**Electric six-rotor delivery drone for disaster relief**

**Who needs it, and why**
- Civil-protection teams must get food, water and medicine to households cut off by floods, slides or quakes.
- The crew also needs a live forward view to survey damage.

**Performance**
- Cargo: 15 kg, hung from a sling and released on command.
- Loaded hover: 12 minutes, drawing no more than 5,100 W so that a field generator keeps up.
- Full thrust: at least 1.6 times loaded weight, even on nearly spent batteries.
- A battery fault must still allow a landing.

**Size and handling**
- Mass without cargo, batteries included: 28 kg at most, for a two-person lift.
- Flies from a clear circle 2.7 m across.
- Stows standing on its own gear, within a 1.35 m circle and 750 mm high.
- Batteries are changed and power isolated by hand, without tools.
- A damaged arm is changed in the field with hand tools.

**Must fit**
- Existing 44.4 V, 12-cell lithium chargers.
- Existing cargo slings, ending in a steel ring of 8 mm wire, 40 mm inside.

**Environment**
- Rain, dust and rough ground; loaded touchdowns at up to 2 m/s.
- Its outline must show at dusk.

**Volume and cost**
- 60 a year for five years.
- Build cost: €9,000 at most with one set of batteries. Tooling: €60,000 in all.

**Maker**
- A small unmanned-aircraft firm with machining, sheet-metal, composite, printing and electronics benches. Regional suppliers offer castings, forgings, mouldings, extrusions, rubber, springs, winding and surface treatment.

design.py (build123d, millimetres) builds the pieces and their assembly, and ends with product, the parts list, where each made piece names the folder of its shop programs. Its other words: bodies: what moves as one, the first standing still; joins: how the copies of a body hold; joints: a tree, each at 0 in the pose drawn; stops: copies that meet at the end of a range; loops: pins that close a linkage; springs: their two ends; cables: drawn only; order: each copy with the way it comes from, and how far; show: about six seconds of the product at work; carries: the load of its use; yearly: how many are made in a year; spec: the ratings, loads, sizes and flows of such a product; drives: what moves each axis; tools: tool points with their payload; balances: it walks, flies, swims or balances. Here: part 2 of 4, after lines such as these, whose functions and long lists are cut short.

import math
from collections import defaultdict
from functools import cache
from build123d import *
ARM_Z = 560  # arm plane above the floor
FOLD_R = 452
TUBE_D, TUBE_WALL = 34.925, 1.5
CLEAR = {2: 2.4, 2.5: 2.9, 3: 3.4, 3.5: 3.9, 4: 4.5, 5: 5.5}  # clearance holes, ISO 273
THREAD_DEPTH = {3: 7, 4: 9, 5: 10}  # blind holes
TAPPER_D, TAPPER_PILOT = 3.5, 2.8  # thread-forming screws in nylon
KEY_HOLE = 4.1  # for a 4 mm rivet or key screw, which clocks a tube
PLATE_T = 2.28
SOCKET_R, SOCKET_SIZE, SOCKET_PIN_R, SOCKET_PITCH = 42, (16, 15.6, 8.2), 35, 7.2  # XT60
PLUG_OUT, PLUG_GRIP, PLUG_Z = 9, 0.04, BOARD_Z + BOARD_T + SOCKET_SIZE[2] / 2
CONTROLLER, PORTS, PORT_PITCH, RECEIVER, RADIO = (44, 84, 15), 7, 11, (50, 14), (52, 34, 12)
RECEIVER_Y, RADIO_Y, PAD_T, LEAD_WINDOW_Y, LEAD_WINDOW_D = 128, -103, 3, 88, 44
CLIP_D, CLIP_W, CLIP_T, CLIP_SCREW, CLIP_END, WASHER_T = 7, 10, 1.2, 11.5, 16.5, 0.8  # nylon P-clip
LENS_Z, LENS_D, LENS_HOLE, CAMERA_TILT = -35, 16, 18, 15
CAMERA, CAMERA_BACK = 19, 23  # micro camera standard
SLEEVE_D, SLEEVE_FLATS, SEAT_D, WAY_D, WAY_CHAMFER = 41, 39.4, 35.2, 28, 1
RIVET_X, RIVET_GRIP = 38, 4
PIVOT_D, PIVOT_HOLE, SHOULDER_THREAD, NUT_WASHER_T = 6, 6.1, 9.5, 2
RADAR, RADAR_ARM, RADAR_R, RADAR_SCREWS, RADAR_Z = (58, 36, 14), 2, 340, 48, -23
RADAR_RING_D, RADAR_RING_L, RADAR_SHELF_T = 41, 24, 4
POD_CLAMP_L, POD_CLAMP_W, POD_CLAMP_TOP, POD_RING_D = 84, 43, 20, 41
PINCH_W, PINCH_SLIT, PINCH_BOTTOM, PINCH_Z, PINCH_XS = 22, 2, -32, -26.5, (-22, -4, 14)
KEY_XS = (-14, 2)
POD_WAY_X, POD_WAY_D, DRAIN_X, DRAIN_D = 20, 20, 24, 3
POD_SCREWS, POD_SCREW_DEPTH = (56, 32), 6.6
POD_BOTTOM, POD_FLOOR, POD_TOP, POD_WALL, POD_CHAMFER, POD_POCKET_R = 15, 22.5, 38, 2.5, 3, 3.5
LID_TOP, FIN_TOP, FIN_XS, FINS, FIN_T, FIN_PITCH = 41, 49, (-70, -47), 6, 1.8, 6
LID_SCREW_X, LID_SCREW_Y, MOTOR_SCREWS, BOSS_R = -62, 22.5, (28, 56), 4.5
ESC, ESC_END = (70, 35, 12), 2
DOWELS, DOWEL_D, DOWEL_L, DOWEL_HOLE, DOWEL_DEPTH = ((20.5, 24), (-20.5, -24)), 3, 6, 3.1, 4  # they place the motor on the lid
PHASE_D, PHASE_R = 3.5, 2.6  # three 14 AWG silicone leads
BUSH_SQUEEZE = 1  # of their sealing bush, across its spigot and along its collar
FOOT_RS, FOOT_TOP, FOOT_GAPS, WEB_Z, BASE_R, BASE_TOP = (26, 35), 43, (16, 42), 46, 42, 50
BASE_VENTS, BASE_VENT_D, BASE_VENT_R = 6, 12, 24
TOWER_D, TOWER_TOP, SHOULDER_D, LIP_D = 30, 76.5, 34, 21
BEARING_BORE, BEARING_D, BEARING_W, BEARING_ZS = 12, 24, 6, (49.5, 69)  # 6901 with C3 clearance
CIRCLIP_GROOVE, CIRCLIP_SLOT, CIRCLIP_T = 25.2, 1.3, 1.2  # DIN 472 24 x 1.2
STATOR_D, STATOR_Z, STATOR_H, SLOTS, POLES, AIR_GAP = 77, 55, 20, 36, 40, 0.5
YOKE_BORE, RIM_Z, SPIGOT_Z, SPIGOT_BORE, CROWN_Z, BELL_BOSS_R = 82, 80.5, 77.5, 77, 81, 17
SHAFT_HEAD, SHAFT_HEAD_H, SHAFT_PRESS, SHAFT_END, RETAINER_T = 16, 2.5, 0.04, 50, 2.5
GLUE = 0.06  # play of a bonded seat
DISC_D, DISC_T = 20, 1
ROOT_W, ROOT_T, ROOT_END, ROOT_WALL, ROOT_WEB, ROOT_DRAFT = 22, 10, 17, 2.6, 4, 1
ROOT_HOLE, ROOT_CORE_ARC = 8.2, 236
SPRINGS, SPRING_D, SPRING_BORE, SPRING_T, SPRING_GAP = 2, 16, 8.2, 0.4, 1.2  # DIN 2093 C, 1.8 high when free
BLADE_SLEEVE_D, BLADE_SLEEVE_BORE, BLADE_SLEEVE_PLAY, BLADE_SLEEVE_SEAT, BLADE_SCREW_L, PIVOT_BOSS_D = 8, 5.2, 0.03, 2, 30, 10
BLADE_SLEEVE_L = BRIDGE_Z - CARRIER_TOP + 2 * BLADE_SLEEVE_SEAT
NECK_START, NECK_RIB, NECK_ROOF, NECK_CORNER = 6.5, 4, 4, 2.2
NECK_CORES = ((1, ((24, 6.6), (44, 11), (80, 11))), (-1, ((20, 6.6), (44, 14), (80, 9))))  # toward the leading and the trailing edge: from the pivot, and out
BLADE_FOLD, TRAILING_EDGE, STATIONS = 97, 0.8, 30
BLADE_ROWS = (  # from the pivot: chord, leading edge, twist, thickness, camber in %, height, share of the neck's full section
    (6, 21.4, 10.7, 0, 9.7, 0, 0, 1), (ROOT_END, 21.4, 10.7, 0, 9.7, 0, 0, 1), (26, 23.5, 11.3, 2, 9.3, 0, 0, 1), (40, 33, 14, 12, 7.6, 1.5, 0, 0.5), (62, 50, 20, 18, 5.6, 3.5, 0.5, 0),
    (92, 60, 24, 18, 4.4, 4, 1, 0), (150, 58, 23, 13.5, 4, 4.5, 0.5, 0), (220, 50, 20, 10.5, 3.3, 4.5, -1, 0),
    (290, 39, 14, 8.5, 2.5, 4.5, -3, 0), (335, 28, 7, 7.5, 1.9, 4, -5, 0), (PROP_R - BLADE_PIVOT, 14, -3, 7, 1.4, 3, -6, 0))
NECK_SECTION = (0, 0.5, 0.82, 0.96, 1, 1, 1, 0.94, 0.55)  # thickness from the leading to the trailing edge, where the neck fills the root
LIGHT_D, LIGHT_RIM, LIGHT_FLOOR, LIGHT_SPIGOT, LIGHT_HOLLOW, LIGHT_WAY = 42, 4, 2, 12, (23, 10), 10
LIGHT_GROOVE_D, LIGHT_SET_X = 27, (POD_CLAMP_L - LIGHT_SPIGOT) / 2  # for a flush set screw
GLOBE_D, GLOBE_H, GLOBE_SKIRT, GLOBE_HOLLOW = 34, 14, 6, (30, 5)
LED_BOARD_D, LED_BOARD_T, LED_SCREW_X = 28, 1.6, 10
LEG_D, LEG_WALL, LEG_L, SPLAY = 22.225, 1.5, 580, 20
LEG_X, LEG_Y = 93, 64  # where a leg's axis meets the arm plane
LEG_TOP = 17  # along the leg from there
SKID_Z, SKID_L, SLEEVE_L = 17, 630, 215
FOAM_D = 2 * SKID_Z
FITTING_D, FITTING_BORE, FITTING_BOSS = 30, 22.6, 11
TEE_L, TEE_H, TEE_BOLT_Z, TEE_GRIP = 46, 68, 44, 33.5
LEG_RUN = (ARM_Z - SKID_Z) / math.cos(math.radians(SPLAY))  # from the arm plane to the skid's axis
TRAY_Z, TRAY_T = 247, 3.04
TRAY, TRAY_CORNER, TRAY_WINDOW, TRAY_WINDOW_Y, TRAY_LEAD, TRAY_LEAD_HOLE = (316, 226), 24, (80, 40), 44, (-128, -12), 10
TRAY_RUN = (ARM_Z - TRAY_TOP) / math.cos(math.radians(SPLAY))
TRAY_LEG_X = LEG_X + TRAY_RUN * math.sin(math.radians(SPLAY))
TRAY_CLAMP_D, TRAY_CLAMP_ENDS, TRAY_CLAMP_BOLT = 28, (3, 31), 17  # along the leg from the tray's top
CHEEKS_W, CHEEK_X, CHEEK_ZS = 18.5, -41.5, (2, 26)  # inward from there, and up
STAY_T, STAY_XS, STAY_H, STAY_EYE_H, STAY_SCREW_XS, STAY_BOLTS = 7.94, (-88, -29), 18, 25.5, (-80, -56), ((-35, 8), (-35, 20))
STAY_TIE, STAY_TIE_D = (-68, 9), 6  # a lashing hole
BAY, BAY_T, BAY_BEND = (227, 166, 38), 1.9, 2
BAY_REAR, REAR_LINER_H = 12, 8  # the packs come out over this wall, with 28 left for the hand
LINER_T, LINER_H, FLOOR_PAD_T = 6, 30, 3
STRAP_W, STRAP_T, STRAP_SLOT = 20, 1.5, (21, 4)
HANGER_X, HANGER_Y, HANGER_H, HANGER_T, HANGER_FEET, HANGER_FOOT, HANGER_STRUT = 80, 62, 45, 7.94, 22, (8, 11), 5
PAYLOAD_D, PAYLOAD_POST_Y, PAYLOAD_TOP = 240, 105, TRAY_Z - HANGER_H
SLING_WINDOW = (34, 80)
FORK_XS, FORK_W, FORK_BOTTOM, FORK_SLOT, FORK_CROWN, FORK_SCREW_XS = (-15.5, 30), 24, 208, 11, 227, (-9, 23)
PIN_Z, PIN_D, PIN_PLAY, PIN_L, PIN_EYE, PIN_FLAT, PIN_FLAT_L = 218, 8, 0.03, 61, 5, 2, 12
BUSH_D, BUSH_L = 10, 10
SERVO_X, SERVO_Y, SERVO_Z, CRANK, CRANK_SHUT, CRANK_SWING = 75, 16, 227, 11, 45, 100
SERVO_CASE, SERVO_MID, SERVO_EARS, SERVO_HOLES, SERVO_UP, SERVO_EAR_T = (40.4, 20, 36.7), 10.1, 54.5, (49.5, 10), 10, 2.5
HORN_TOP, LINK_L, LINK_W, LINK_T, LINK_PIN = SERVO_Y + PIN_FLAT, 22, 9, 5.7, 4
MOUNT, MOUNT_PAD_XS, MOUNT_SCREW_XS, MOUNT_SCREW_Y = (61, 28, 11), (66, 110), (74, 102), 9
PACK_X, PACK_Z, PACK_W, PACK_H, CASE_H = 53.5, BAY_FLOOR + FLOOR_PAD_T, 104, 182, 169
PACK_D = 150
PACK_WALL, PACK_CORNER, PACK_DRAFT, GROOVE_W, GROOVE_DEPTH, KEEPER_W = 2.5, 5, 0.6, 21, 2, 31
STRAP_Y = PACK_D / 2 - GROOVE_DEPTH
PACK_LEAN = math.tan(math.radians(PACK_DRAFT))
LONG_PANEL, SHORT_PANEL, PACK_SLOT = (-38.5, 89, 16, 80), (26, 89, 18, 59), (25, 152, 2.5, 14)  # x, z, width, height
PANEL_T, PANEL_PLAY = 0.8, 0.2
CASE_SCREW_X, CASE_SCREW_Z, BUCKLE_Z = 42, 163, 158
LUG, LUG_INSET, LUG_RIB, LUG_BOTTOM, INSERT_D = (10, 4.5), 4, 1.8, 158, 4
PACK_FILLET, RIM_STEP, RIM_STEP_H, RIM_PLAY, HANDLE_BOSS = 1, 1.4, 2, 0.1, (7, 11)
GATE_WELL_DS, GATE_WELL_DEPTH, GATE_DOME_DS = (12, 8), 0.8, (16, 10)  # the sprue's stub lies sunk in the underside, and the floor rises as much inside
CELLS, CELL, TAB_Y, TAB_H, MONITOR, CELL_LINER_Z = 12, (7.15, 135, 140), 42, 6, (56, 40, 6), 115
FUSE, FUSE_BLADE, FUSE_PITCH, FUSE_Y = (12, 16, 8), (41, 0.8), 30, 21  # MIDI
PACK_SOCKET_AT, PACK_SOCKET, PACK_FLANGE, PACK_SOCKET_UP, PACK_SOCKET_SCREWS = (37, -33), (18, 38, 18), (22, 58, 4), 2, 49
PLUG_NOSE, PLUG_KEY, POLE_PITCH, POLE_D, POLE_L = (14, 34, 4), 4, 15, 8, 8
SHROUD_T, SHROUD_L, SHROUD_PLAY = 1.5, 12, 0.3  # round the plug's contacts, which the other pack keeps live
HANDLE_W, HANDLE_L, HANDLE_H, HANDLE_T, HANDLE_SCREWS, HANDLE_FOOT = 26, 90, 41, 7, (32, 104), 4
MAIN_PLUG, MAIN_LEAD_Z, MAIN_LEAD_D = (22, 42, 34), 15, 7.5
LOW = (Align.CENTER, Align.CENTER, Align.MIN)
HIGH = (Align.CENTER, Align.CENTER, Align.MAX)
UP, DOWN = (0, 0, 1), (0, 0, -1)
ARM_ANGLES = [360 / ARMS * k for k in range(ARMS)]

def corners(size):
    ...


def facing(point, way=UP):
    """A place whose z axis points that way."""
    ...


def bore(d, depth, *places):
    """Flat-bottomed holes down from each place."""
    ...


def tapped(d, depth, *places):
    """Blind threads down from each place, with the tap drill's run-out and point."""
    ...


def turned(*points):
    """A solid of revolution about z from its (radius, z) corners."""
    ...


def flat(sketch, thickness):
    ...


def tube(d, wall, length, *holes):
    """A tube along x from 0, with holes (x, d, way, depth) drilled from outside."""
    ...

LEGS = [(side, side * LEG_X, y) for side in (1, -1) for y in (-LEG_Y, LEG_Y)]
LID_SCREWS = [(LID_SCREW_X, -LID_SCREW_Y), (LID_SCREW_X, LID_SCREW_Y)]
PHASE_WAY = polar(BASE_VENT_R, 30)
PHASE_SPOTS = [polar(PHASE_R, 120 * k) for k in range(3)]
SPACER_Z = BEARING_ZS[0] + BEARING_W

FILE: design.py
def make_blade_sleeve():
    """The blade swings on it, in double shear; its ends take the screw's 4 kN with 150 MPa."""
    return make_ring(BLADE_SLEEVE_BORE, BLADE_SLEEVE_D - BLADE_SLEEVE_PLAY, BLADE_SLEEVE_L)


def make_blade_disc():
    with BuildSketch() as plan:
        Circle(DISC_D / 2)
        Circle(BLADE_SLEEVE_D / 2 + 0.2, mode=Mode.SUBTRACT)
    return flat(plan.sketch, DISC_T)


def blade_stations():
    """Rows at close steps, on curves through BLADE_ROWS that never overshoot them."""
    rates = [[(q - p) / (b[0] - a[0]) for p, q in zip(a, b)] for a, b in zip(BLADE_ROWS, BLADE_ROWS[1:])]
    slopes = [rates[0], *([2 * p * q / (p + q) if p * q > 0 else 0 for p, q in zip(a, b)] for a, b in zip(rates, rates[1:])), rates[-1]]
    first, last, rows = BLADE_ROWS[0][0], BLADE_ROWS[-1][0], []
    for i in range(STATIONS + 1):
        u = i / STATIONS
        x = first + (last - first) * (u - 0.09 * math.sin(2 * math.pi * u))
        k = max(j for j in range(len(rates)) if BLADE_ROWS[j][0] <= x + 1e-9)
        h = BLADE_ROWS[k + 1][0] - BLADE_ROWS[k][0]
        t = (x - BLADE_ROWS[k][0]) / h
        rows.append([(1 + 2 * t) * (1 - t) ** 2 * a + t * (1 - t) ** 2 * h * p + t * t * (3 - 2 * t) * b + t * t * (t - 1) * h * q
                     for a, b, p, q in zip(BLADE_ROWS[k], BLADE_ROWS[k + 1], slopes[k], slopes[k + 1])])
    return rows


def camber_point(row, u, hand):
    """On the mean line of a section, u chords behind its leading edge."""
    x, chord, lead, twist, _, camber, height, _ = row
    y = lead - u * chord
    return Vector(x, hand * y, height + y * math.tan(math.radians(twist)) + camber / 100 * chord * 4 * u * (1 - u))


def aerofoil(row, hand):
    points = []
    for k in range(-8, 9):
        u = 1 - math.cos(math.pi * k / 16)
        half = (row[4] - TRAILING_EDGE * 0.6) * 1.3 * math.sqrt(u) * (1 - u) + TRAILING_EDGE / 2 * math.sqrt(u)
        half += row[7] * (NECK_SECTION[abs(k)] * row[4] / 2 - half)
        points.append(camber_point(row, u, hand) + Vector(0, 0, math.copysign(half, k)))
    return Wire([Edge.make_spline(points, parameters=list(range(len(points)))), Edge.make_line(points[-1], points[0])])


def root_plan():
    with BuildSketch() as plan:
        Circle(ROOT_W / 2)
        Rectangle(ROOT_END, ROOT_W, align=(Align.MIN, Align.CENTER))
        fillet(plan.vertices().group_by(Axis.X)[-1], 1)
    return plan.sketch


@cache
def wing(hand):
    return Solid.make_loft([aerofoil(row, hand) for row in blade_stations()])


def neck_cores(hand):
    """Two shallow pockets under root and neck leave a roof and three ribs of full depth"""
    with BuildPart() as cores:
        for side, edge in NECK_CORES:
            outline = [(NECK_START, NECK_RIB / 2), (NECK_START, edge[0][1]), *edge, (edge[-1][0], NECK_RIB / 2)]
            with BuildSketch(Plane.XY.offset(-ROOT_T)) as plan:
                Polygon(*[(x, side * hand * y) for x, y in outline][::-side * hand], align=None)
                fillet(plan.vertices(), NECK_CORNER)
            extrude(amount=2 * ROOT_T, dir=UP, taper=ROOT_DRAFT)
        add(wing(hand).moved(Pos(0, 0, -NECK_ROOF)), mode=Mode.INTERSECT)
    return cores.part


def blade(hand):
    """Along +x from its pivot; hand 1 turns anticlockwise, seen from above. The neck leaves the root at the root's full section."""
    with BuildPart() as body:
        for side in (1, -1):
            extrude(root_plan(), amount=ROOT_T / 2, dir=(0, 0, side), taper=ROOT_DRAFT)
        add(wing(hand))
        add(neck_cores(hand), mode=Mode.SUBTRACT)
        for side in (1, -1):  # the eye is cored from both faces
            with BuildSketch(Plane.XY.offset(side * ROOT_T / 2)):
                SlotArc(Edge.make_circle((ROOT_W + ROOT_HOLE) / 4, start_angle=180 - ROOT_CORE_ARC / 2, end_angle=180 + ROOT_CORE_ARC / 2), (ROOT_W - ROOT_HOLE) / 2 - 2 * ROOT_WALL)
            extrude(amount=-side * (ROOT_T - ROOT_WEB) / 2, taper=ROOT_DRAFT, mode=Mode.SUBTRACT)
        Hole(ROOT_HOLE / 2)
    return body.part


def make_ccw_blade():
    return blade(1)


def make_cw_blade():
    return blade(-1)


# =============================================================== Tip light
LIGHT_SPIGOT_D = TUBE_D - 2 * TUBE_WALL - 0.3
LED_SCREWS = [(-LED_SCREW_X, 0), (LED_SCREW_X, 0)]


def make_light_holder():
    rim, spigot, hollow, floor = LIGHT_D / 2, LIGHT_SPIGOT_D / 2, LIGHT_HOLLOW[0] / 2, LIGHT_HOLLOW[1] - LIGHT_SPIGOT
    with BuildPart() as holder:
        add(turned((hollow, -LIGHT_SPIGOT), (spigot - 0.5, -LIGHT_SPIGOT), (spigot, 0.5 - LIGHT_SPIGOT), (spigot, 0), (rim, 0), (rim, LIGHT_RIM - 1), (rim - 1, LIGHT_RIM),
                   (GLOBE_D / 2, LIGHT_RIM), (GLOBE_D / 2, LIGHT_FLOOR), (LIGHT_WAY / 2, LIGHT_FLOOR), (LIGHT_WAY / 2, floor), (hollow, floor)))
        with BuildSketch(Plane.XY.offset(-LIGHT_SPIGOT / 2)):
            Circle(rim)
            Circle(LIGHT_GROOVE_D / 2, mode=Mode.SUBTRACT)
        extrude(amount=KEY_HOLE / 2, both=True, mode=Mode.SUBTRACT)
        bore(2.5, LIGHT_FLOOR - floor, *[(x, y, LIGHT_FLOOR) for x, y in LED_SCREWS])  # M2.5
    return holder.part


def make_light_lens():
    r = GLOBE_D / 2 - 0.05
    with BuildPart() as lens:
        with BuildSketch(Plane.XZ):
            with BuildLine():
                Polyline((0, GLOBE_H), (0, 0), (r, 0), (r, GLOBE_SKIRT))
                TangentArc((0, GLOBE_H), (r, GLOBE_SKIRT), tangent=(1, 0))
            make_face()
        revolve(axis=Axis.Z)
        bore(*GLOBE_HOLLOW, facing((0, 0, 0), DOWN))
    return lens.part


def make_light_board():
    with BuildSketch() as plan:
        Circle(LED_BOARD_D / 2)
        with Locations(*LED_SCREWS):
            Circle(2.7 / 2, mode=Mode.SUBTRACT)
    return flat(plan.sketch, LED_BOARD_T)


# =============================================================== Landing gear and tray
LEG_HOLES = [(LEG_TOP, CLEAR[4], UP, LEG_D), (LEG_TOP + TRAY_RUN - TRAY_CLAMP_BOLT, CLEAR[4], (0, 1, 0), LEG_D), (LEG_TOP + LEG_RUN - TEE_BOLT_Z, CLEAR[4], UP, LEG_D)]
SKID_HOLES = [(SKID_L / 2 + y, CLEAR[4], UP, LEG_D) for y in (-LEG_Y, LEG_Y)]


def make_leg():
    return tube(LEG_D, LEG_WALL, LEG_L, *LEG_HOLES)


def make_skid():
    return tube(LEG_D, LEG_WALL, SKID_L, *SKID_HOLES)


def make_skid_sleeve():
    return tube(FOAM_D, (FOAM_D - LEG_D) / 2, SLEEVE_L)


def make_tee():
    """The skid along y, the leg along z."""
    with BuildPart() as tee:
        Cylinder(FITTING_D / 2, TEE_L, rotation=(90, 0, 0))
        Cylinder(FITTING_D / 2 - 0.5, TEE_H, align=LOW)
        chamfer(tee.edges().group_by(Axis.Z)[-1], 1.5)
        with Locations(*[facing((0, 0, z), (1, 0, 0)) for z in (0, TEE_BOLT_Z)]):
            Cylinder(FITTING_BOSS / 2, TEE_GRIP)
            Hole(CLEAR[4] / 2)
        with Locations(facing((0, 0, 0), (0, 1, 0))):
            Hole(FITTING_BORE / 2)
        with Locations((0, 0, TEE_H)):
            CounterSinkHole(FITTING_BORE / 2, FITTING_BORE / 2 + 0.6, TEE_H - (LEG_RUN + LEG_TOP - LEG_L), 90)
    return tee.part


def make_tray_clamp():
    """From where the leg's axis meets the tray's top; the cheeks point inward, to -x."""
    leg, (low, high) = Rot(0, -SPLAY, 0), TRAY_CLAMP_ENDS
    with BuildPart() as clamp:
        with Locations(leg * Pos(0, 0, low)):
            Cylinder(TRAY_CLAMP_D / 2, high - low, align=LOW)
        chamfer(clamp.edges().filter_by(GeomType.CIRCLE), 1.2)
        with BuildSketch(Plane.XZ) as cheeks:
            Polygon((CHEEK_X, CHEEK_ZS[0]), (-8, CHEEK_ZS[0]), (-18, high - 8), (CHEEK_X + 12, CHEEK_ZS[1]), (CHEEK_X, CHEEK_ZS[1]), align=None)
            fillet(cheeks.vertices().group_by(Axis.X)[0], 4)
        extrude(amount=CHEEKS_W / 2, both=True)
        with Locations((STAY_XS[1] + 0.3, 0, 0)):
            Box(30, STAY_T + 0.3, 2 * high, align=(Align.MAX, Align.CENTER, Align.CENTER), mode=Mode.SUBTRACT)
        with Locations(*[facing((x, 0, z), (0, 1, 0)) for x, z in STAY_BOLTS]):
            Hole(CLEAR[4] / 2)
        with Locations(leg * facing((0, 0, TRAY_CLAMP_BOLT), (0, 1, 0))):
            Cylinder(FITTING_BOSS / 2, TRAY_CLAMP_D + 0.4)
            Hole(CLEAR[4] / 2)
        with Locations(leg):
            Hole(FITTING_BORE / 2)
    return clamp.part


def stay_profile():
    inner, outer = STAY_XS
    with BuildSketch() as profile:
        Polygon((inner, 0), (outer, 0), (outer, STAY_EYE_H), (CHEEK_X + 0.5, STAY_EYE_H), (CHEEK_X - 3, STAY_H), (inner, STAY_H), align=None)
        fillet(profile.vertices().filter_by(lambda v: v.Y > 1), 3)
    return profile.sketch


def make_tray_stay():
    """It lies flat; y is upright in the product."""
    with BuildPart() as stay:
        extrude(stay_profile(), amount=STAY_T, dir=UP)
        bore(CLEAR[4], STAY_T, *[(x, y, STAY_T) for x, y in STAY_BOLTS])
        bore(STAY_TIE_D, STAY_T, (*STAY_TIE, STAY_T))
        tapped(4, THREAD_DEPTH[4], *[facing((x, 0, STAY_T / 2), (0, -1, 0)) for x in STAY_SCREW_XS])
    return stay.part


STAY_SCREWS = [(side * (TRAY_LEG_X + x), y) for side, _, y in LEGS for x in STAY_SCREW_XS]
HANGERS = corners((2 * HANGER_X, 2 * HANGER_Y))
HANGER_SCREWS = [(x + dx, y) for x, y in HANGERS for dx in (-HANGER_FEET / 2, HANGER_FEET / 2)]
PAYLOAD_POSTS = [(0, -PAYLOAD_POST_Y), (0, PAYLOAD_POST_Y)]
FORK_SCREWS = [(x, 0) for x in FORK_SCREW_XS]
MOUNT_SCREWS = [(x, SERVO_Y + MOUNT_SCREW_Y) for x in MOUNT_SCREW_XS]
STRAP_SLOTS = corners((2 * PACK_X, 2 * STRAP_Y + STRAP_T))


def floor_holes():
    """What passes through both the tray and the bay's floor."""
    with BuildSketch() as holes:
        for spots, d in ((HANGER_SCREWS, 3), (FORK_SCREWS, 4), (MOUNT_SCREWS, TAPPER_D)):
            with Locations(*spots):
                Circle(CLEAR[d] / 2)
        with Locations(*STRAP_SLOTS):
            RectangleRounded(*STRAP_SLOT, 1)
    return holes.sketch


def make_tray():
    with BuildSketch() as plan:
        Rectangle(*TRAY)
        chamfer(plan.vertices(), TRAY_CORNER)
        fillet(plan.vertices(), 8)
        add(floor_holes(), mode=Mode.SUBTRACT)
        with Locations(*STAY_SCREWS, *PAYLOAD_POSTS):
            Circle(CLEAR[4] / 2, mode=Mode.SUBTRACT)
        with Locations(TRAY_LEAD):
            Circle(TRAY_LEAD_HOLE / 2, mode=Mode.SUBTRACT)
        with Locations((0, -TRAY_WINDOW_Y), (0, TRAY_WINDOW_Y)):
            SlotOverall(*TRAY_WINDOW, mode=Mode.SUBTRACT)
    return flat(plan.sketch, TRAY_T)


BAY_FLAT = [size - 2 * (BAY_BEND + BAY_T) for size in BAY[:2]]  # the floor between the bends
BAY_RELIEF = 2


def make_pack_bay():
    with BuildPart() as bay:
        with BuildSketch():
            Rectangle(*BAY_FLAT)
            with Locations(*corners(BAY_FLAT)):
                Rectangle(2 * BAY_RELIEF, 2 * BAY_RELIEF, mode=Mode.SUBTRACT)
            add(floor_holes(), mode=Mode.SUBTRACT)
        extrude(amount=BAY_T)
        for plane, span, length in ((Plane.XZ, BAY[0], BAY_FLAT[1]), (Plane.YZ, BAY[1], BAY_FLAT[0])):
            with BuildSketch(plane):
                RectangleRounded(span, 2 * BAY[2], BAY_BEND + BAY_T, align=(Align.CENTER, Align.MIN))
                with Locations((0, BAY_T)):
                    RectangleRounded(span - 2 * BAY_T, 2 * BAY[2], BAY_BEND, align=(Align.CENTER, Align.MIN), mode=Mode.SUBTRACT)
                Rectangle(span, BAY[2], align=(Align.CENTER, Align.MIN), mode=Mode.INTERSECT)
                Rectangle(span - 2 * (BAY_BEND + BAY_T), BAY[2], mode=Mode.SUBTRACT)
            extrude(amount=length / 2 - BAY_RELIEF, both=True)
        with Locations((0, BAY[1] / 2, BAY_REAR)):
            Box(BAY[0], 4 * BAY_T, BAY[2], align=LOW, mode=Mode.SUBTRACT)
    return bay.part


def make_floor_pad():
    with BuildSketch() as plan:
        RectangleRounded(2 * PACK_X + PACK_W, 2 * STRAP_Y - 2, 3)
        with Locations(*HANGER_SCREWS, *FORK_SCREWS, *MOUNT_SCREWS):
            Circle(4.2, mode=Mode.SUBTRACT)
        for x, y in MOUNT_SCREWS[1:]:
            with Locations((x, y)):
                Rectangle(10, 8.4, align=(Align.MIN, Align.CENTER), mode=Mode.SUBTRACT)
    return flat(plan.sketch, FLOOR_PAD_T)


def liner(height):
    with BuildSketch() as plan:
        RectangleRounded(PACK_D - 10, height, 2)
    return flat(plan.sketch, LINER_T)


def make_liner():
    return liner(LINER_H)


def make_rear_liner():
    return liner(REAR_LINER_H)


def hanger_profile():
    x, y = HANGER_FEET / 2, HANGER_H / 2 - HANGER_FOOT[1] / 2
    reach = (x, y - HANGER_FOOT[1] / 4)
    with BuildSketch() as profile:
        with Locations(*corners((2 * x, 2 * y))):
            Rectangle(*HANGER_FOOT)
        for side in (1, -1):
            SlotCenterToCenter(2 * math.hypot(*reach), HANGER_STRUT, rotation=side * math.degrees(math.atan2(reach[1], reach[0])))
    return profile.sketch


def make_hanger():
    """It lies flat; y is upright in the product."""
    with BuildPart() as hanger:
        extrude(hanger_profile(), amount=HANGER_T)
        tapped(3, THREAD_DEPTH[3], *[facing((x, y, HANGER_T / 2), (0, y, 0)) for x, y in corners((HANGER_FEET, HANGER_H))])
    return hanger.part


def make_payload_plate():
    with BuildSketch() as plan:
        Circle(PAYLOAD_D / 2)
        SlotOverall(SLING_WINDOW[1], SLING_WINDOW[0], rotation=90, mode=Mode.SUBTRACT)
        with Locations((0, -HANGER_Y - 6), (0, HANGER_Y + 6)):
            SlotOverall(100, 40, mode=Mode.SUBTRACT)
        with Locations(*HANGER_SCREWS):
            Circle(CLEAR[3] / 2, mode=Mode.SUBTRACT)
        with Locations(*PAYLOAD_POSTS):
            Circle(CLEAR[4] / 2, mode=Mode.SUBTRACT)
    return flat(plan.sketch, PLATE_T)


# =============================================================== Cargo release
def fork_profile():
    """From the front, about the pin's axis under the tray's middle."""
    with BuildSketch() as profile:
        with Locations((FORK_XS[0], FORK_BOTTOM - PIN_Z)):
            Rectangle(FORK_XS[1] - FORK_XS[0], TRAY_Z - FORK_BOTTOM, align=(Align.MIN, Align.MIN))
        with Locations((0, FORK_CROWN - PIN_Z - 15)):
            SlotCenterToCenter(30, FORK_SLOT, rotation=90, mode=Mode.SUBTRACT)
        chamfer(profile.vertices().group_by(Axis.Y)[0], 2)
    return profile.sketch


def make_release_fork():
    with BuildPart() as fork:
        extrude(Plane.XZ * fork_profile(), amount=FORK_W / 2, both=True)
        with Locations(facing((0, 0, 0), (1, 0, 0))):
            Hole(BUSH_D / 2)
        tapped(4, THREAD_DEPTH[4], *[(x, y, TRAY_Z - PIN_Z) for x, y in FORK_SCREWS])
    return fork.part


def make_release_pin():
    """Along z from its eye, the tip at the top; the link lies on the flat at -y."""
    r, tip = (PIN_D - PIN_PLAY) / 2, PIN_L - PIN_EYE
    with BuildPart() as pin:
        add(turned((0, -PIN_EYE), (r, -PIN_EYE), (r, tip - 1), (r - 1, tip), (0, tip)))
        with Locations((0, -PIN_FLAT, -PIN_EYE)):
            Box(PIN_D, PIN_D, PIN_FLAT_L, align=(Align.CENTER, Align.MAX, Align.MIN), mode=Mode.SUBTRACT)
        with Locations(facing((0, 0, 0), (0, 1, 0))):
            Hole(3 / 2)  # M3
    return pin.part


def make_release_link():
    with BuildSketch() as plan:
        with Locations((LINK_L / 2, 0)):
            SlotCenterToCenter(LINK_L, LINK_W)
        with Locations((0, 0), (LINK_L, 0)):
            Circle(LINK_PIN / 2 + 0.12, mode=Mode.SUBTRACT)
    return flat(plan.sketch, LINK_T)


SERVO_SCREWS = [(SERVO_MID + x, y) for x, y in corners(SERVO_HOLES)]


def make_servo_mount():
    """About the servo's output, its ears on z = 0; y is upright in the product."""
    top = TRAY_Z - SERVO_Z
    with BuildPart() as mount:
        with BuildSketch():
            with Locations((SERVO_MID, 0)):
                RectangleRounded(*MOUNT[:2], 2)
        extrude(amount=-MOUNT[2])
        with Locations((MOUNT_PAD_XS[0] - SERVO_X, top, 0)):
            Box(MOUNT_PAD_XS[1] - MOUNT_PAD_XS[0], top - SERVO_CASE[1] / 2, 2 * MOUNT_SCREW_Y, align=(Align.MIN, Align.MAX, Align.MAX))
        with Locations((SERVO_MID, 0, 0)):
            Box(SERVO_CASE[0] + 0.6, SERVO_CASE[1] + 0.6, 50, mode=Mode.SUBTRACT)
        with Locations((SERVO_MID - SERVO_CASE[0] / 2, 0, 0)):  # for the servo's lead
            Box(4, 5, 50, mode=Mode.SUBTRACT)
        bore(TAPPER_PILOT, MOUNT[2], *[(x, y, 0) for x, y in SERVO_SCREWS])
        bore(TAPPER_PILOT, top, *[facing((x - SERVO_X, top, -MOUNT_SCREW_Y), (0, 1, 0)) for x in MOUNT_SCREW_XS])
    return mount.part


# =============================================================== Pack
def pack_prism(z0, z1, inset, grooved=True):
    """The pack's plan between two heights, inset from its outer face, with draft from the seam."""
    with BuildPart() as prism:
        for z in (z0, z1):
            back = inset + abs(z - CASE_H) * PACK_LEAN
            with BuildSketch(Plane.XY.offset(z)):
                RectangleRounded(PACK_W - 2 * back, PACK_D - 2 * back, PACK_CORNER - inset)
                if grooved:
                    with Locations((0, -PACK_D / 2), (0, PACK_D / 2)):
                        Rectangle(GROOVE_W + 2 * back, 2 * (GROOVE_DEPTH + back), mode=Mode.SUBTRACT)
        loft()
    return prism.part


def case_room():
    with BuildPart() as room:
        add(pack_prism(PACK_WALL, CASE_H, PACK_WALL))
        fillet(room.edges().group_by(Axis.Z)[0], PACK_FILLET)
        with Locations((0, 0, PACK_WALL)):
            Cone(GATE_DOME_DS[0] / 2, GATE_DOME_DS[1] / 2, GATE_WELL_DEPTH, align=LOW, mode=Mode.SUBTRACT)
    return room.part


# The front and the back are alike: the left pack stands turned round, so that both plugs lie outboard.
PACK_FACE = Plane((0, -PACK_D / 2, CASE_H), x_dir=(1, 0, 0), z_dir=(0, -1, -PACK_LEAN))


def on_pack_faces(*spots, depth=0):
    """Places on the case's front and back, each from its x and z."""
    return [Rot(0, 0, turn) * PACK_FACE.location * Pos(x, z - CASE_H, -depth) for turn in (0, 180) for x, z in spots]


CASE_SCREWS = ((-CASE_SCREW_X, CASE_SCREW_Z), (CASE_SCREW_X, CASE_SCREW_Z))


def pack_recesses(reach):
    """Those of the front, running out past it by reach."""
    with BuildPart() as recesses:
        with BuildSketch(PACK_FACE.offset(-PANEL_T)):
            for x, z, width, height in (LONG_PANEL, SHORT_PANEL, PACK_SLOT):
                with Locations((x, z - CASE_H)):
                    RectangleRounded(width, height, 1.2)
        extrude(amount=PANEL_T + reach, dir=(0, -1, 0))
    return recesses.part


def moulded_case():
    """A closed tub: the panels lie in recesses."""
    with BuildPart() as case:
        add(pack_prism(0, CASE_H, 0))
        add(pack_prism(CASE_H, CASE_H + RIM_STEP_H, RIM_STEP))  # the tongue that the lid laps over
        add(case_room(), mode=Mode.SUBTRACT)
        extrude(case_room().faces().sort_by(Axis.Z)[-1], amount=RIM_STEP_H, dir=UP, mode=Mode.SUBTRACT)
        for turn in (0, 180):
            add(pack_recesses(1).rotate(Axis.Z, turn), mode=Mode.SUBTRACT)
        Cone(GATE_WELL_DS[0] / 2, GATE_WELL_DS[1] / 2, GATE_WELL_DEPTH, align=LOW, mode=Mode.SUBTRACT)
    return case.part


def make_pack_case():
    with BuildPart() as case:
        add(moulded_case())
        bore(CLEAR[3], 2 * PACK_WALL, *on_pack_faces(*CASE_SCREWS, depth=-1))
    return case.part


def panel(size):
    with BuildSketch() as plan:
        RectangleRounded(size[2] - 2 * PANEL_PLAY, size[3] - 2 * PANEL_PLAY, 1)
    return flat(plan.sketch, PANEL_T)


def make_long_panel():
    return panel(LONG_PANEL)


def make_short_panel():
    return panel(SHORT_PANEL)


SOCKET_SCREW_YS = (-PACK_SOCKET_SCREWS / 2, PACK_SOCKET_SCREWS / 2)
SOCKET_SCREWS = [(PACK_SOCKET_AT[0], PACK_SOCKET_AT[1] + y) for y in SOCKET_SCREW_YS]
LID_UNDER = PACK_H - PACK_WALL
INSERT_DEPTH = LUG_INSET + (LID_UNDER - CASE_H) * PACK_LEAN


def lid_room():
    with BuildPart() as room:
        add(pack_prism(CASE_H, LID_UNDER, PACK_WALL))
        fillet(room.edges().group_by(Axis.Z)[-1], PACK_FILLET)
        add(pack_prism(CASE_H, CASE_H + RIM_STEP_H, RIM_STEP - RIM_PLAY))
    return room.part


def lid_lugs():
    """The two at the back. Each stands off the lid's wall, and bears on the case with two ribs"""
    wall, rim = PACK_D / 2 - PACK_WALL - RIM_PLAY, CASE_H + RIM_STEP_H
    with BuildPart() as lugs:
        with BuildSketch(Plane.XY.offset(LID_UNDER)):
            with Locations(*[(x, PACK_D / 2 - LUG_INSET) for x, _ in CASE_SCREWS]):
                Rectangle(*LUG, align=(Align.CENTER, Align.MAX))
                with GridLocations(LUG[0] - LUG_RIB, 0, 2, 1):
                    Rectangle(LUG_RIB, PACK_WALL, align=(Align.CENTER, Align.MIN))
        extrude(amount=LUG_BOTTOM - LID_UNDER, taper=PACK_DRAFT)
        with BuildSketch(Plane.YZ):
            Polygon((wall, rim), (wall - rim * PACK_LEAN, 0), (PACK_D, 0), (PACK_D, rim), align=None)
        extrude(amount=PACK_W, both=True, mode=Mode.SUBTRACT)
    return lugs.part


def moulded_lid():
    with BuildPart() as lid:
        add(pack_prism(CASE_H, PACK_H, 0, grooved=False))
        with BuildSketch(Plane.XY.offset(CASE_H)):  # keepers over the strap
            RectangleRounded(KEEPER_W, PACK_D + 2 * GROOVE_DEPTH, 1.5)
        extrude(amount=PACK_H - CASE_H, taper=PACK_DRAFT)
        add(lid_room(), mode=Mode.SUBTRACT)
        with Locations((0, 0, LID_UNDER)):
            Box(GROOVE_W + 2 * PACK_WALL, 2 * (STRAP_Y - 1), GROOVE_DEPTH, align=HIGH)
        with Locations((0, 0, PACK_H)):
            Box(GROOVE_W, 2 * STRAP_Y, GROOVE_DEPTH, align=HIGH, mode=Mode.SUBTRACT)
        for side in (1, -1):
            with BuildSketch(Plane.XY.offset(CASE_H)):
                with Locations((0, side * (STRAP_Y + GROOVE_DEPTH / 2))):
                    Rectangle(GROOVE_W, GROOVE_DEPTH)
            extrude(amount=PACK_H - CASE_H, taper=-PACK_DRAFT, mode=Mode.SUBTRACT)
        with Locations(*[(x, y, LID_UNDER) for x, y in corners(HANDLE_SCREWS)]):
            Cone(HANDLE_BOSS[0] / 2 - 0.15, HANDLE_BOSS[0] / 2, HANDLE_BOSS[1] - PACK_WALL, align=HIGH)
        bore(TAPPER_PILOT, HANDLE_BOSS[1], *[(x, y, PACK_H) for x, y in corners(HANDLE_SCREWS)])
        for turn in (0, 180):
            add(lid_lugs().rotate(Axis.Z, turn))
        with BuildSketch(Plane.XY.offset(PACK_H)):
            with Locations(PACK_SOCKET_AT):
                RectangleRounded(PACK_SOCKET[0] + 0.4, PACK_SOCKET[1] + 0.4, 2)
        extrude(amount=-PACK_WALL, mode=Mode.SUBTRACT)
        bore(CLEAR[3], PACK_WALL, *[(x, y, PACK_H) for x, y in SOCKET_SCREWS])
    return lid.part


def make_pack_lid():
    with BuildPart() as lid:
        add(moulded_lid())
        bore(INSERT_D, LUG[1] + 1, *on_pack_faces(*CASE_SCREWS, depth=INSERT_DEPTH - 0.5))
    return lid.part


def make_pack_handle():
    with BuildPart() as handle:
        with BuildSketch(Plane.YZ):
            RectangleRounded(HANDLE_L, 2 * HANDLE_H, 24)
            RectangleRounded(HANDLE_L - 2 * HANDLE_T, 2 * (HANDLE_H - HANDLE_T), 24 - HANDLE_T, mode=Mode.SUBTRACT)
        extrude(amount=HANDLE_W, both=True)
        with BuildSketch(Plane.XZ) as front:
            Trapezoid(HANDLE_W + 2, HANDLE_H - 0.5, 86, align=(Align.CENTER, Align.MIN))
            fillet(front.vertices().group_by(Axis.Y)[-1], 7)
        extrude(amount=HANDLE_L, both=True, mode=Mode.INTERSECT)
        with BuildSketch():
            with GridLocations(0, HANDLE_SCREWS[1] - 8, 1, 2):
                RectangleRounded(HANDLE_SCREWS[0] + 9, 18, 4)
            with Locations(*corners(HANDLE_SCREWS)):
                Circle(CLEAR[TAPPER_D] / 2, mode=Mode.SUBTRACT)
        extrude(amount=HANDLE_FOOT)
    return handle.part


def make_cell_pad():
    with BuildSketch() as plan:
        RectangleRounded(CELLS * CELL[0] - 2, CELL[1] - 2, 3)
        Circle(GATE_DOME_DS[0] / 2 + 1, mode=Mode.SUBTRACT)
    return flat(plan.sketch, PAD_T)


# =============================================================== Bought parts, to their sizes
CAP_HEAD = {2: (3.8, 2, 1.5), 3: (5.5, 3, 2.5), 4: (7, 4, 3)}  # ISO 4762: across, high, key
BUTTON_HEAD = {2.5: (4.7, 1.4, 1.5), 3: (5.7, 1.65, 2), 4: (7.6, 2.2, 2.5), 5: (9.5, 2.75, 3)}  # ISO 7380
LOCK_NUT = {4: (7, 3.2, 5), 5: (8, 4.7, 6.2)}  # ISO 10511: flats, hexagon, whole height


def socketed(body, top, key, depth):
    with BuildPart() as screw:
        add(body)
        with BuildSketch(Plane.XY.offset(top)):
            RegularPolygon(key / 2, 6, major_radius=False)
        extrude(amount=-depth, mode=Mode.SUBTRACT)
    return screw.part


def shank(d, length):
    return (0, -length), (0.38 * d, -length), (d / 2, 0.12 * d - length), (d / 2, 0)


def make_cap_screw(d, length):
    across, high, key = CAP_HEAD[d]
    return socketed(turned(*shank(d, length), (across / 2, 0), (across / 2, 0.9 * high), (0.45 * across, high), (0, high)), high, key, 0.55 * high)


def make_button_screw(d, length):
    across, high, key = BUTTON_HEAD[d]
    return socketed(turned(*shank(d, length), (across / 2, 0), (across / 2, 0.15 * high), (0.44 * across, 0.45 * high), (0.22 * across, high), (0, high)), high, key, 0.6 * high)


def make_set_screw(d, length):
    return socketed(turned(*shank(d, length), (0, 0)), 0, d / 2, 0.6 * d)

def make_tapping_screw(length):
    r = TAPPER_D / 2
    with BuildPart() as screw:
        add(turned((0, -length), (0.35, -length), (r, 2.8 - length), (r, 0), (3.5, 0), (3.5, 1.5), (2.3, 2.6), (0, 2.6)))
        with Locations((0, 0, 2.6)):
            Box(3.8, 0.8, 1.4, align=HIGH, mode=Mode.SUBTRACT)
            Box(0.8, 3.8, 1.4, align=HIGH, mode=Mode.SUBTRACT)
    return screw.part


def make_shoulder_screw(d, length):
    """ISO 7379: the shoulder stands on z = 0."""
    m, thread, neck, neck_l, head, high, key = {6: (5, SHOULDER_THREAD, 3.86, 2.4, 10, 4.5, 3), 4: (3, 7, 2.2, 1.5, 7, 3, 2)}[d]
    top = length + high
    return socketed(turned(*shank(m, thread)[:3], (m / 2, -neck_l), (neck / 2, -neck_l), (neck / 2, 0), (d / 2, 0), (d / 2, length), (head / 2, length),
                           (head / 2, top - 0.4), (head / 2 - 0.4, top), (0, top)), top, key, high / 2)


def make_lock_nut(d):
    flats, hexagon, high = LOCK_NUT[d]
    with BuildPart() as nut:
        with BuildSketch():
            RegularPolygon(flats / 2, 6, major_radius=False)
        extrude(amount=hexagon)
        with Locations((0, 0, hexagon)):
            Cone(0.47 * flats, 0.4 * flats, high - hexagon, align=LOW)
        Hole(d / 2)
    return nut.part


def make_standoff(d, flats, length):
    with BuildPart() as post:
        with BuildSketch():
            RegularPolygon(flats / 2, 6, major_radius=False)
        extrude(amount=length)
        bore(d, min(8, length), (0, 0, length), facing((0, 0, 0), DOWN))
    return post.part


def make_ring(inner, outer, high):
    return turned((inner / 2, 0), (outer / 2, 0), (outer / 2, high), (inner / 2, high))


def make_spring_stack():
    """Disc springs in series, reaching 0.2 into the bridge. They press with 140 N, for 0.5 N m of friction against a blade's 0.08."""
    inner, outer, cone = SPRING_BORE / 2, SPRING_D / 2, (SPRING_GAP + 0.2 - SPRING_T) / SPRINGS
    under = [((outer, inner)[k % 2], k * cone) for k in range(SPRINGS + 1)]
    with BuildPart() as stack:
        for (r0, z0), (r1, z1) in zip(under, under[1:]):
            add(turned((r0, z0), (r1, z1), (r1, z1 + SPRING_T), (r0, z0 + SPRING_T)))
    return stack.part


def make_dowel(d, length):
    r = d / 2
    return turned((0, 0), (r - 0.3, 0), (r, 0.3), (r, length - 0.3), (r - 0.3, length), (0, length))


def make_rivet():
    """A 4 mm blind rivet as set, its broken mandrel in it."""
    back = -RIVET_GRIP
    return turned((0, back - 5.6), (1.8, back - 5.2), (2.2, back - 4), (2.9, back - 1.6), (2, back), (2, 0), (4.2, 0), (4.2, 0.6), (2.7, 1.4), (1.2, 1.7), (1.2, 0.5), (0, 0.5))


def make_circlip():
    r = CIRCLIP_GROOVE / 2
    with BuildPart() as ring:
        with BuildSketch():
            Circle(r)
            with Locations((0, -0.5)):
                Circle(r - 2.1, mode=Mode.SUBTRACT)
            with Locations((-4.4, -9.3), (4.4, -9.3)):
                Circle(2)
                Circle(1, mode=Mode.SUBTRACT)
            Rectangle(5.2, 2 * r, align=(Align.CENTER, Align.MAX), mode=Mode.SUBTRACT)
        extrude(amount=CIRCLIP_T)
    return ring.part


def make_grommet(hole, way, panel, across, lip):
    """The panel lies under z = 0."""
    with BuildPart() as grommet:
        with Locations((0, 0, lip / 2), (0, 0, -panel - lip / 2)):
            Cylinder(across / 2, lip)
        fillet(grommet.edges(), 0.4 * lip)
        Cylinder(hole / 2, panel, align=HIGH)
        Hole(way / 2)
    return grommet.part


def make_lead_bush():
    """Its spigot is pressed into the pod's lid and its collar squeezed under the motor's web, so it closes round each lead."""
    r, seat, top = BASE_VENT_D / 2, (BASE_VENT_D + BUSH_SQUEEZE) / 2, WEB_Z + BUSH_SQUEEZE
    with BuildPart() as bush:
        add(turned((0, POD_TOP), (seat - 0.8, POD_TOP), (seat, POD_TOP + 1), (seat, LID_TOP), (r + 1.5, LID_TOP), (r + 1.5, top), (r, top), (r, BASE_TOP), (0, BASE_TOP)))
        bore(PHASE_D, BASE_TOP - POD_TOP, *[(x, y, BASE_TOP) for x, y in PHASE_SPOTS])
    return bush.part


def make_way_bush():
    """It lines the leads' way through housing, clamp and tube."""
    r, way, end = POD_WAY_D / 2 + 0.15, POD_WAY_D / 2 - 1.2, POD_FLOOR - 10
    return turned((way, end), (r - 0.5, end), (r, end + 1), (r, POD_FLOOR), (r + 1.5, POD_FLOOR), (r + 1.5, POD_FLOOR + 1), (way, POD_FLOOR + 1))


def make_p_clip():
    """The lead runs along x, and the screw stands at +y."""
    r = CLIP_D / 2 + CLIP_T
    with BuildPart() as clip:
        with BuildSketch(Plane.YZ):
            Rectangle(CLIP_END, 2 * CLIP_T, align=(Align.MIN, Align.MIN))
            with Locations((0, r)):
                Circle(r)
                Circle(CLIP_D / 2, mode=Mode.SUBTRACT)
        extrude(amount=CLIP_W / 2, both=True)
        with Locations((0, CLIP_SCREW, 0)):
            Hole(2.2)
    return clip.part


def make_skid_plug():
    r, rib = LEG_D / 2 - LEG_WALL - 0.4, LEG_D / 2 - LEG_WALL + 0.3
    ribs = [corner for z in (-10, -7, -4) for corner in ((r, z), (rib, z + 1.4), (rib, z + 2), (r, z + 2))]
    return turned((r - 2, -11), (r, -11), *ribs, (r, 0), (LEG_D / 2, 0), (LEG_D / 2, 2), (LEG_D / 2 - 1, 3), (0, 3), (0, 0), (r - 2, 0))


def make_stator():
    r = STATOR_D / 2
    with BuildPart() as stator:
        with BuildSketch():
            Circle(r)
            Circle(r - 1.5, mode=Mode.SUBTRACT)
            with PolarLocations(r, SLOTS, 180 / SLOTS):
                Rectangle(4, 1.6, mode=Mode.SUBTRACT)
            with PolarLocations(r - 10, SLOTS):
                Rectangle(18, 2)
            Circle(r - 16.5)
            Circle((TOWER_D + GLUE) / 2, mode=Mode.SUBTRACT)
        extrude(amount=STATOR_H)
        with BuildSketch(Plane.XY.offset(-3)):  # coils
            with PolarLocations(r - 9, SLOTS):
                Trapezoid(5.6, 14, 86, rotation=90)
        extrude(amount=STATOR_H + 6)
    return stator.part


def make_magnets():
    r = (YOKE_BORE - GLUE) / 2
    with BuildPart() as magnets:
        with BuildSketch():
            Circle(r)
            Circle(STATOR_D / 2 + AIR_GAP, mode=Mode.SUBTRACT)
            with PolarLocations(r - 2.4, POLES):
                Rectangle(4, 1.2, mode=Mode.SUBTRACT)
        extrude(amount=STATOR_H)
    return magnets.part


def cased(size, corner=2, threads=(), d=3):
    """A bought unit in a case, standing on z = 0, with tapped holes in its underside."""
    with BuildPart() as unit:
        with BuildSketch():
            RectangleRounded(*size[:2], corner)
        extrude(amount=size[2])
        chamfer(unit.edges().group_by(Axis.Z)[-1], 0.8)
        for x in threads:
            bore(d, 6, facing((x, 0, 0), DOWN))
    return unit.part


def make_flight_controller():
    with BuildPart() as unit:
        add(cased(CONTROLLER, 4))
        with Locations((0, 0, CONTROLLER[2] / 2)), GridLocations(CONTROLLER[0], PORT_PITCH, 2, PORTS):  # keyed sockets
            Box(6, 9, 4.5, mode=Mode.SUBTRACT)
    return unit.part


def make_receiver():
    r, high = RECEIVER[0] / 2, RECEIVER[1]
    return turned((0, 0), (r, 0), (r, high - 5), (r - 6, high), (0, high))


def make_camera():
    """About its side screws, looking along z."""
    with BuildPart() as camera:
        Box(CAMERA, CAMERA, CAMERA - 1)
        Cylinder(LENS_D / 2 - 2, CAMERA_BACK - 6, align=LOW)
        with Locations((0, 0, CAMERA_BACK)):
            Cylinder(LENS_D / 2, 7, align=HIGH)
            Cone(3, LENS_D / 2 - 1.5, 1.5, align=HIGH, mode=Mode.SUBTRACT)
        bore(2, 4, *[facing((side * CAMERA / 2, 0, 0), (side, 0, 0)) for side in (1, -1)])  # M2
    return camera.part


def make_arm_socket():
    with BuildPart() as socket:
        Box(*SOCKET_SIZE, align=LOW)
        with Locations((SOCKET_SIZE[0] / 2, 0, SOCKET_SIZE[2] / 2)):
            Box(14, SOCKET_SIZE[1] - 2, SOCKET_SIZE[2] - 2, mode=Mode.SUBTRACT)
    return socket.part


def make_arm_plug():
    """Its nose along -x."""
    with BuildPart() as plug:
        Box(PLUG_OUT, *SOCKET_SIZE[1:], align=(Align.MIN, Align.CENTER, Align.CENTER))
        Box(6.8, SOCKET_SIZE[1] - 2 + PLUG_GRIP, SOCKET_SIZE[2] - 2 + PLUG_GRIP, align=(Align.MAX, Align.CENTER, Align.CENTER))
    return plug.part


def make_servo_case():
    with BuildPart() as case:
        with Locations((SERVO_MID, 0, SERVO_UP)):
            Box(*SERVO_CASE, align=HIGH)
        with BuildSketch():
            with Locations((SERVO_MID, 0)):
                RectangleRounded(SERVO_EARS, SERVO_CASE[1], 1.6)
            with Locations(*SERVO_SCREWS):
                Circle(2.2, mode=Mode.SUBTRACT)
        extrude(amount=SERVO_EAR_T)
        with Locations((0, 0, SERVO_UP)):
            Cylinder(6.5, 1.6, align=LOW)
        bore(6, 4, (0, 0, SERVO_UP + 1.6))
    return case.part


def make_servo_output():
    """The spline with its clamped aluminium horn, along +x."""
    with BuildPart() as output:
        add(turned((0, SERVO_UP - 2.3), (2.95, SERVO_UP - 2.3), (2.95, SERVO_UP + 2), (5, SERVO_UP + 2), (5, HORN_TOP), (2.7, HORN_TOP), (2.7, HORN_TOP + 1.5), (0, HORN_TOP + 1.5)))
        with BuildSketch(Plane.XY.offset(HORN_TOP)):
            with Locations((CRANK / 2, 0)):
                SlotCenterToCenter(CRANK, 6)
        extrude(amount=-5.5)
        bore(3, 6, (CRANK, 0, HORN_TOP))  # M3
    return output.part


def make_cells():
    with BuildPart() as cells:
        with BuildSketch():
            with GridLocations(CELL[0], 0, CELLS, 1):
                RectangleRounded(CELL[0], CELL[1], 3)
        extrude(amount=CELL[2])
        with Locations(*[((k - (CELLS - 1) / 2) * CELL[0], y, CELL[2]) for k in range(CELLS) for y in (-TAB_Y, TAB_Y)]):
            Box(2, 24, TAB_H, align=LOW)  # tabs
    return cells.part


def plug_nose(play):
    """Two cut corners let it in one way only."""
    with BuildSketch() as nose:
        Rectangle(PLUG_NOSE[0] + play, PLUG_NOSE[1] + play)
        chamfer(nose.vertices().group_by(Axis.Y)[0], PLUG_KEY)
    return nose.sketch


def plug_shroud(play):
    with BuildSketch() as shroud:
        add(plug_nose(play))
        add(plug_nose(-2 * SHROUD_T - play), mode=Mode.SUBTRACT)
    return shroud.sketch


CONTACTS = [(0, side * POLE_PITCH / 2, -PLUG_NOSE[2]) for side in (1, -1)]
FLANGE_Z = -PACK_SOCKET_UP - PACK_WALL


def make_pack_socket():
    """Its mouth is z = 0, and its flange lies under the lid."""
    with BuildPart() as socket:
        for size, top in ((PACK_SOCKET, 0), (PACK_FLANGE, FLANGE_Z)):
            with BuildSketch(Plane.XY.offset(top)):
                RectangleRounded(*size[:2], 2)
            extrude(amount=-size[2])
        extrude(plug_nose(SHROUD_PLAY), amount=PLUG_NOSE[2], dir=DOWN, mode=Mode.SUBTRACT)
        extrude(plug_shroud(SHROUD_PLAY), amount=PLUG_NOSE[2] + SHROUD_L, dir=DOWN, mode=Mode.SUBTRACT)
        bore(POLE_D, POLE_L, *CONTACTS)
        bore(3, PACK_FLANGE[2], *[(0, y, FLANGE_Z) for y in SOCKET_SCREW_YS])  # M3
    return socket.part


def make_main_plug():
    """Its leads leave along +y, plus over minus."""
    with BuildPart() as plug:
        Box(*MAIN_PLUG, align=LOW)
        fillet(plug.edges().group_by(Axis.Z)[-1] + plug.edges().filter_by(Axis.Z), 6)
        with Locations((MAIN_PLUG[0] / 2, 0, 0)):  # the latch's button
            Box(4, 12, 16, align=LOW)
        extrude(plug_nose(0), amount=PLUG_NOSE[2], dir=DOWN)
        extrude(plug_shroud(0), amount=PLUG_NOSE[2] + SHROUD_L - 0.5, dir=DOWN)
        with Locations(*CONTACTS):
            Cylinder((POLE_D + PLUG_GRIP) / 2, POLE_L - 0.5, align=HIGH)
    return plug.part


def make_fuse():
    """Its blades lie as high as the cells' tabs."""
    with BuildPart() as fuse:
        Box(*FUSE, align=LOW)
        with BuildSketch(Plane.XY.offset(TAB_H)):
            RectangleRounded(FUSE[0], FUSE_BLADE[0], 2)
            with GridLocations(0, FUSE_PITCH, 1, 2):
                Circle(CLEAR[5] / 2, mode=Mode.SUBTRACT)
        extrude(amount=FUSE_BLADE[1])
    return fuse.part


def strap(end):
    """From the buckles round the pack's lid or under the tray."""
    with BuildPart() as webbing:
        with BuildSketch(Plane.YZ):
            with Locations((0, BUCKLE_Z)):
                reach = abs(end - BUCKLE_Z)
                RectangleRounded(2 * (STRAP_Y + STRAP_T), 2 * (reach + STRAP_T), STRAP_T)
                Rectangle(2 * STRAP_Y, 2 * reach, mode=Mode.SUBTRACT)
                Rectangle(2 * PACK_D, 2 * PACK_H, align=(Align.CENTER, Align.MIN if end > BUCKLE_Z else Align.MAX), mode=Mode.INTERSECT)
        extrude(amount=STRAP_W / 2, both=True)
    return webbing.part


def make_strap():
    return strap(TRAY_Z - PACK_Z)


def make_lid_strap():
    """It stays in the lid's keepers when the pack is changed."""
    return strap(PACK_H - GROOVE_DEPTH)


def make_buckle():
    with BuildPart() as buckle:
        with BuildSketch():
            RectangleRounded(STRAP_W, 20, 2)
        extrude(amount=4)
        with Locations((0, -3, 4)):
            Box(STRAP_W - 5, 10, 2, align=HIGH, mode=Mode.SUBTRACT)
    return buckle.part


# =============================================================== Where each copy lies, and the order in which it is fitted
# Every screw in tapped metal goes in with medium threadlocker, and all nuts have nylon inserts.
# Each bell is balanced with its magnets in, by dabs of putty under its crown, and blades are paired within 0.1 g.
places, bodies = defaultdict(list), defaultdict(list, frame=[])
joins, joints, stops, springs, drives, order = [], [], [], [], [], []


def put(steps, piece, spots, travel, way=UP, body="frame", **words):
    """Fits a copy at each spot, in one step; way is where it comes from, in its own coordinates. Gives the copies' names."""
    names = []
    for spot in spots:
        places[piece].append(spot)
        names.append(f"{piece}-{len(places[piece])}")
    bodies[body] += names
    steps.append({"put": names, "from": heading(spots[0], way), "travel": travel, **words})
    return names


def one(steps, piece, spot, *more, **words):
    return put(steps, piece, [spot], *more, **words)[0]


def group(steps, name, inner, way, travel):
    steps += [{"group": name, "steps": inner}, {"put": ["@" + name], "from": list(way), "travel": travel}]


def point(frame, x=0, y=0, z=0):
    return [round(v, 3) for v in (frame * Pos(x, y, z)).position]


def heading(frame, way):
    return [round(v, 5) for v in (frame * Pos(*way)).position - frame.position]


def pattern(frame, spots, z, way=UP):
    return [frame * facing((x, y, z), way) for x, y in spots]


def cross_bolt(steps, piece, axis, grip, body="frame"):
    """An M4 bolt along the z axis of a place, and its lock nut."""
    one(steps, piece, axis * Pos(0, 0, grip / 2), grip + 12, body=body)
    one(steps, "Lock nut M4", axis * facing((0, 0, -grip / 2), DOWN), 10, body=body)


HUB = Pos(0, 0, ARM_Z)
ARM_FRAMES = [HUB * Rot(0, 0, a) for a in ARM_ANGLES]
ALONG, BACK, ACROSS = (1, 0, 0), (-1, 0, 0), (0, 1, 0)


def fit_motor(steps, n, pod, rotor):
    arm, turning, motor, bell = f"arm {n}", f"rotor {n}", [], []
    base = one(motor, "Motor base", pod, 50, body=arm)
    for z, join in zip(BEARING_ZS[::-1], ("press", "glue")):
        joins.append([one(motor, "Bearing outer ring", pod * Pos(0, 0, z), 45, DOWN, arm), base, join])
        motor[-1]["put"].append(one([], "Bearing inner ring", rotor * Pos(0, 0, z), 45, DOWN, turning))
        if z == BEARING_ZS[1]:
            one(motor, "Bearing spacer", pod * Pos(0, 0, SPACER_Z), 35, DOWN, arm)
            one(motor, "Shaft spacer", rotor * Pos(0, 0, SPACER_Z), 35, DOWN, turning)
    joins.append([one(motor, "Circlip", pod * Pos(0, 0, BEARING_ZS[0] - CIRCLIP_T), 15, DOWN, arm), base, "snap"])
    stator = one(motor, "Stator", pod * Pos(0, 0, STATOR_Z), 35, body=arm)
    crown = one(bell, "Bell", rotor, 20, body=turning)
    shaft = one(bell, "Shaft", rotor, 45, body=turning)
    ring = one(bell, "Rotor ring", rotor, 35, DOWN, turning)
    magnets = one(bell, "Magnets", rotor * Pos(0, 0, STATOR_Z), 35, DOWN, turning)
    group(motor, f"bell {n}", bell, UP, 45)
    one(motor, "Retainer", rotor * Pos(0, 0, BEARING_ZS[0] - RETAINER_T), 15, DOWN, turning)
    one(motor, "Button screw M5x10", rotor * facing((0, 0, BEARING_ZS[0] - RETAINER_T), DOWN), 20, body=turning)
    group(steps, f"motor {n}", motor, UP, 30)
    joins.extend([[stator, base, "glue"], [shaft, crown, "press"], [ring, crown, "glue"], [magnets, ring, "glue"]])
    hand = 1 if n % 2 else -1
    joints.append({"name": turning, "type": "hinge", "on": arm, "moves": turning, "at": point(pod, z=STATOR_Z), "axis": [0, 0, hand]})
    drives.append({"joint": turning, "by": [stator, magnets], "rated": 2.8, "peak": 5, "speed": 4000 * 6, "brake": False})  # 100 rpm/V at 30 A and 53 A


def fit_pod(steps, n, pod, rotor, outer_tube):
    arm, lid, light = f"arm {n}", [], []
    joins.append([one(steps, "Pod clamp", pod, 95, ALONG, arm), outer_tube, "clamp"])
    for side in (1, -1):
        put(steps, "Button screw M4x6", [pod * facing((x, side * POD_CLAMP_W / 2, 0), (0, side, 0)) for x in KEY_XS], 12, body=arm)
    put(steps, "Cap screw M4x20", [pod * facing((x, -PINCH_W / 2, PINCH_Z), (0, -1, 0)) for x in PINCH_XS], 35, body=arm)
    housing = one(steps, "Pod housing", pod, 30, body=arm)
    joins.append([one(steps, "Way bush", pod * Pos(POD_WAY_X, 0, 0), 30, body=arm), housing, "press"])
    put(steps, "Button screw M4x8", pattern(pod, corners(POD_SCREWS), POD_FLOOR), 30, body=arm)
    sink = one(lid, "Pod lid", pod, 20, body=arm)
    joins.append([one(lid, "Speed controller", pod * Location((ESC_END - ESC[0] / 2, 0, POD_TOP), (180, 0, 0)), 20, body=arm), sink, "glue"])
    joins.extend([dowel, sink, "press"] for dowel in put(lid, "Dowel", pattern(pod, DOWELS, POD_TOP), 10, body=arm))
    joins.append([one(lid, "Lead bush", pod * Pos(*PHASE_WAY, 0), 15, body=arm), sink, "press"])
    fit_motor(lid, n, pod, rotor)
    group(steps, f"drive {n}", lid, UP, 30)  # motor and controller are wired together while the lid is off
    put(steps, "Button screw M3x8", pattern(pod, LID_SCREWS, LID_TOP), 20, body=arm)
    put(steps, "Cap screw M4x35", pattern(pod, corners(MOTOR_SCREWS), POD_BOTTOM, DOWN), 85, body=arm)
    tip = pod * Location((POD_CLAMP_L / 2, 0, 0), (0, 90, 0))
    holder = one(light, "Light holder", tip, 20, body=arm)
    one(light, "Light board", tip * Pos(0, 0, LIGHT_FLOOR), 10, body=arm)
    put(light, "Button screw M2.5x5", pattern(tip, LED_SCREWS, LIGHT_FLOOR + LED_BOARD_T), 10, body=arm)
    joins.append([one(light, "Light lens", tip * Pos(0, 0, LIGHT_FLOOR), 15, body=arm), holder, "glue"])
    group(steps, f"light {n}", light, heading(pod, ALONG), 20)
    one(steps, "Set screw M4x8", pod * facing((LIGHT_SET_X, POD_CLAMP_W / 2, 0), ACROSS), 12, body=arm)


def fit_rivets(steps, spot, body):
    """They swell in their holes, so that no play is left for the rotor's axis to lean."""
    for side in (1, -1):
        one(steps, "Rivet", spot * facing((0, side * SLEEVE_FLATS / 2, 0), (0, side, 0)), 15, body=body)


def fit_radar(steps, frame, stub):
    spot, radar = frame * Pos(RADAR_R, 0, 0), []
    joins.append([one(radar, "Radar mount", spot, 10), stub, "glue"])
    one(radar, "Ground radar", spot * Pos(0, 0, RADAR_Z) * Rot(180, 0, 90), 10)
    put(radar, "Button screw M3x8", pattern(spot, ((0, -RADAR_SCREWS / 2), (0, RADAR_SCREWS / 2)), RADAR_Z + RADAR_SHELF_T), 50)
    group(steps, "radar", radar, heading(frame, ALONG), FOLD_R - RADAR_R + RADAR[1])
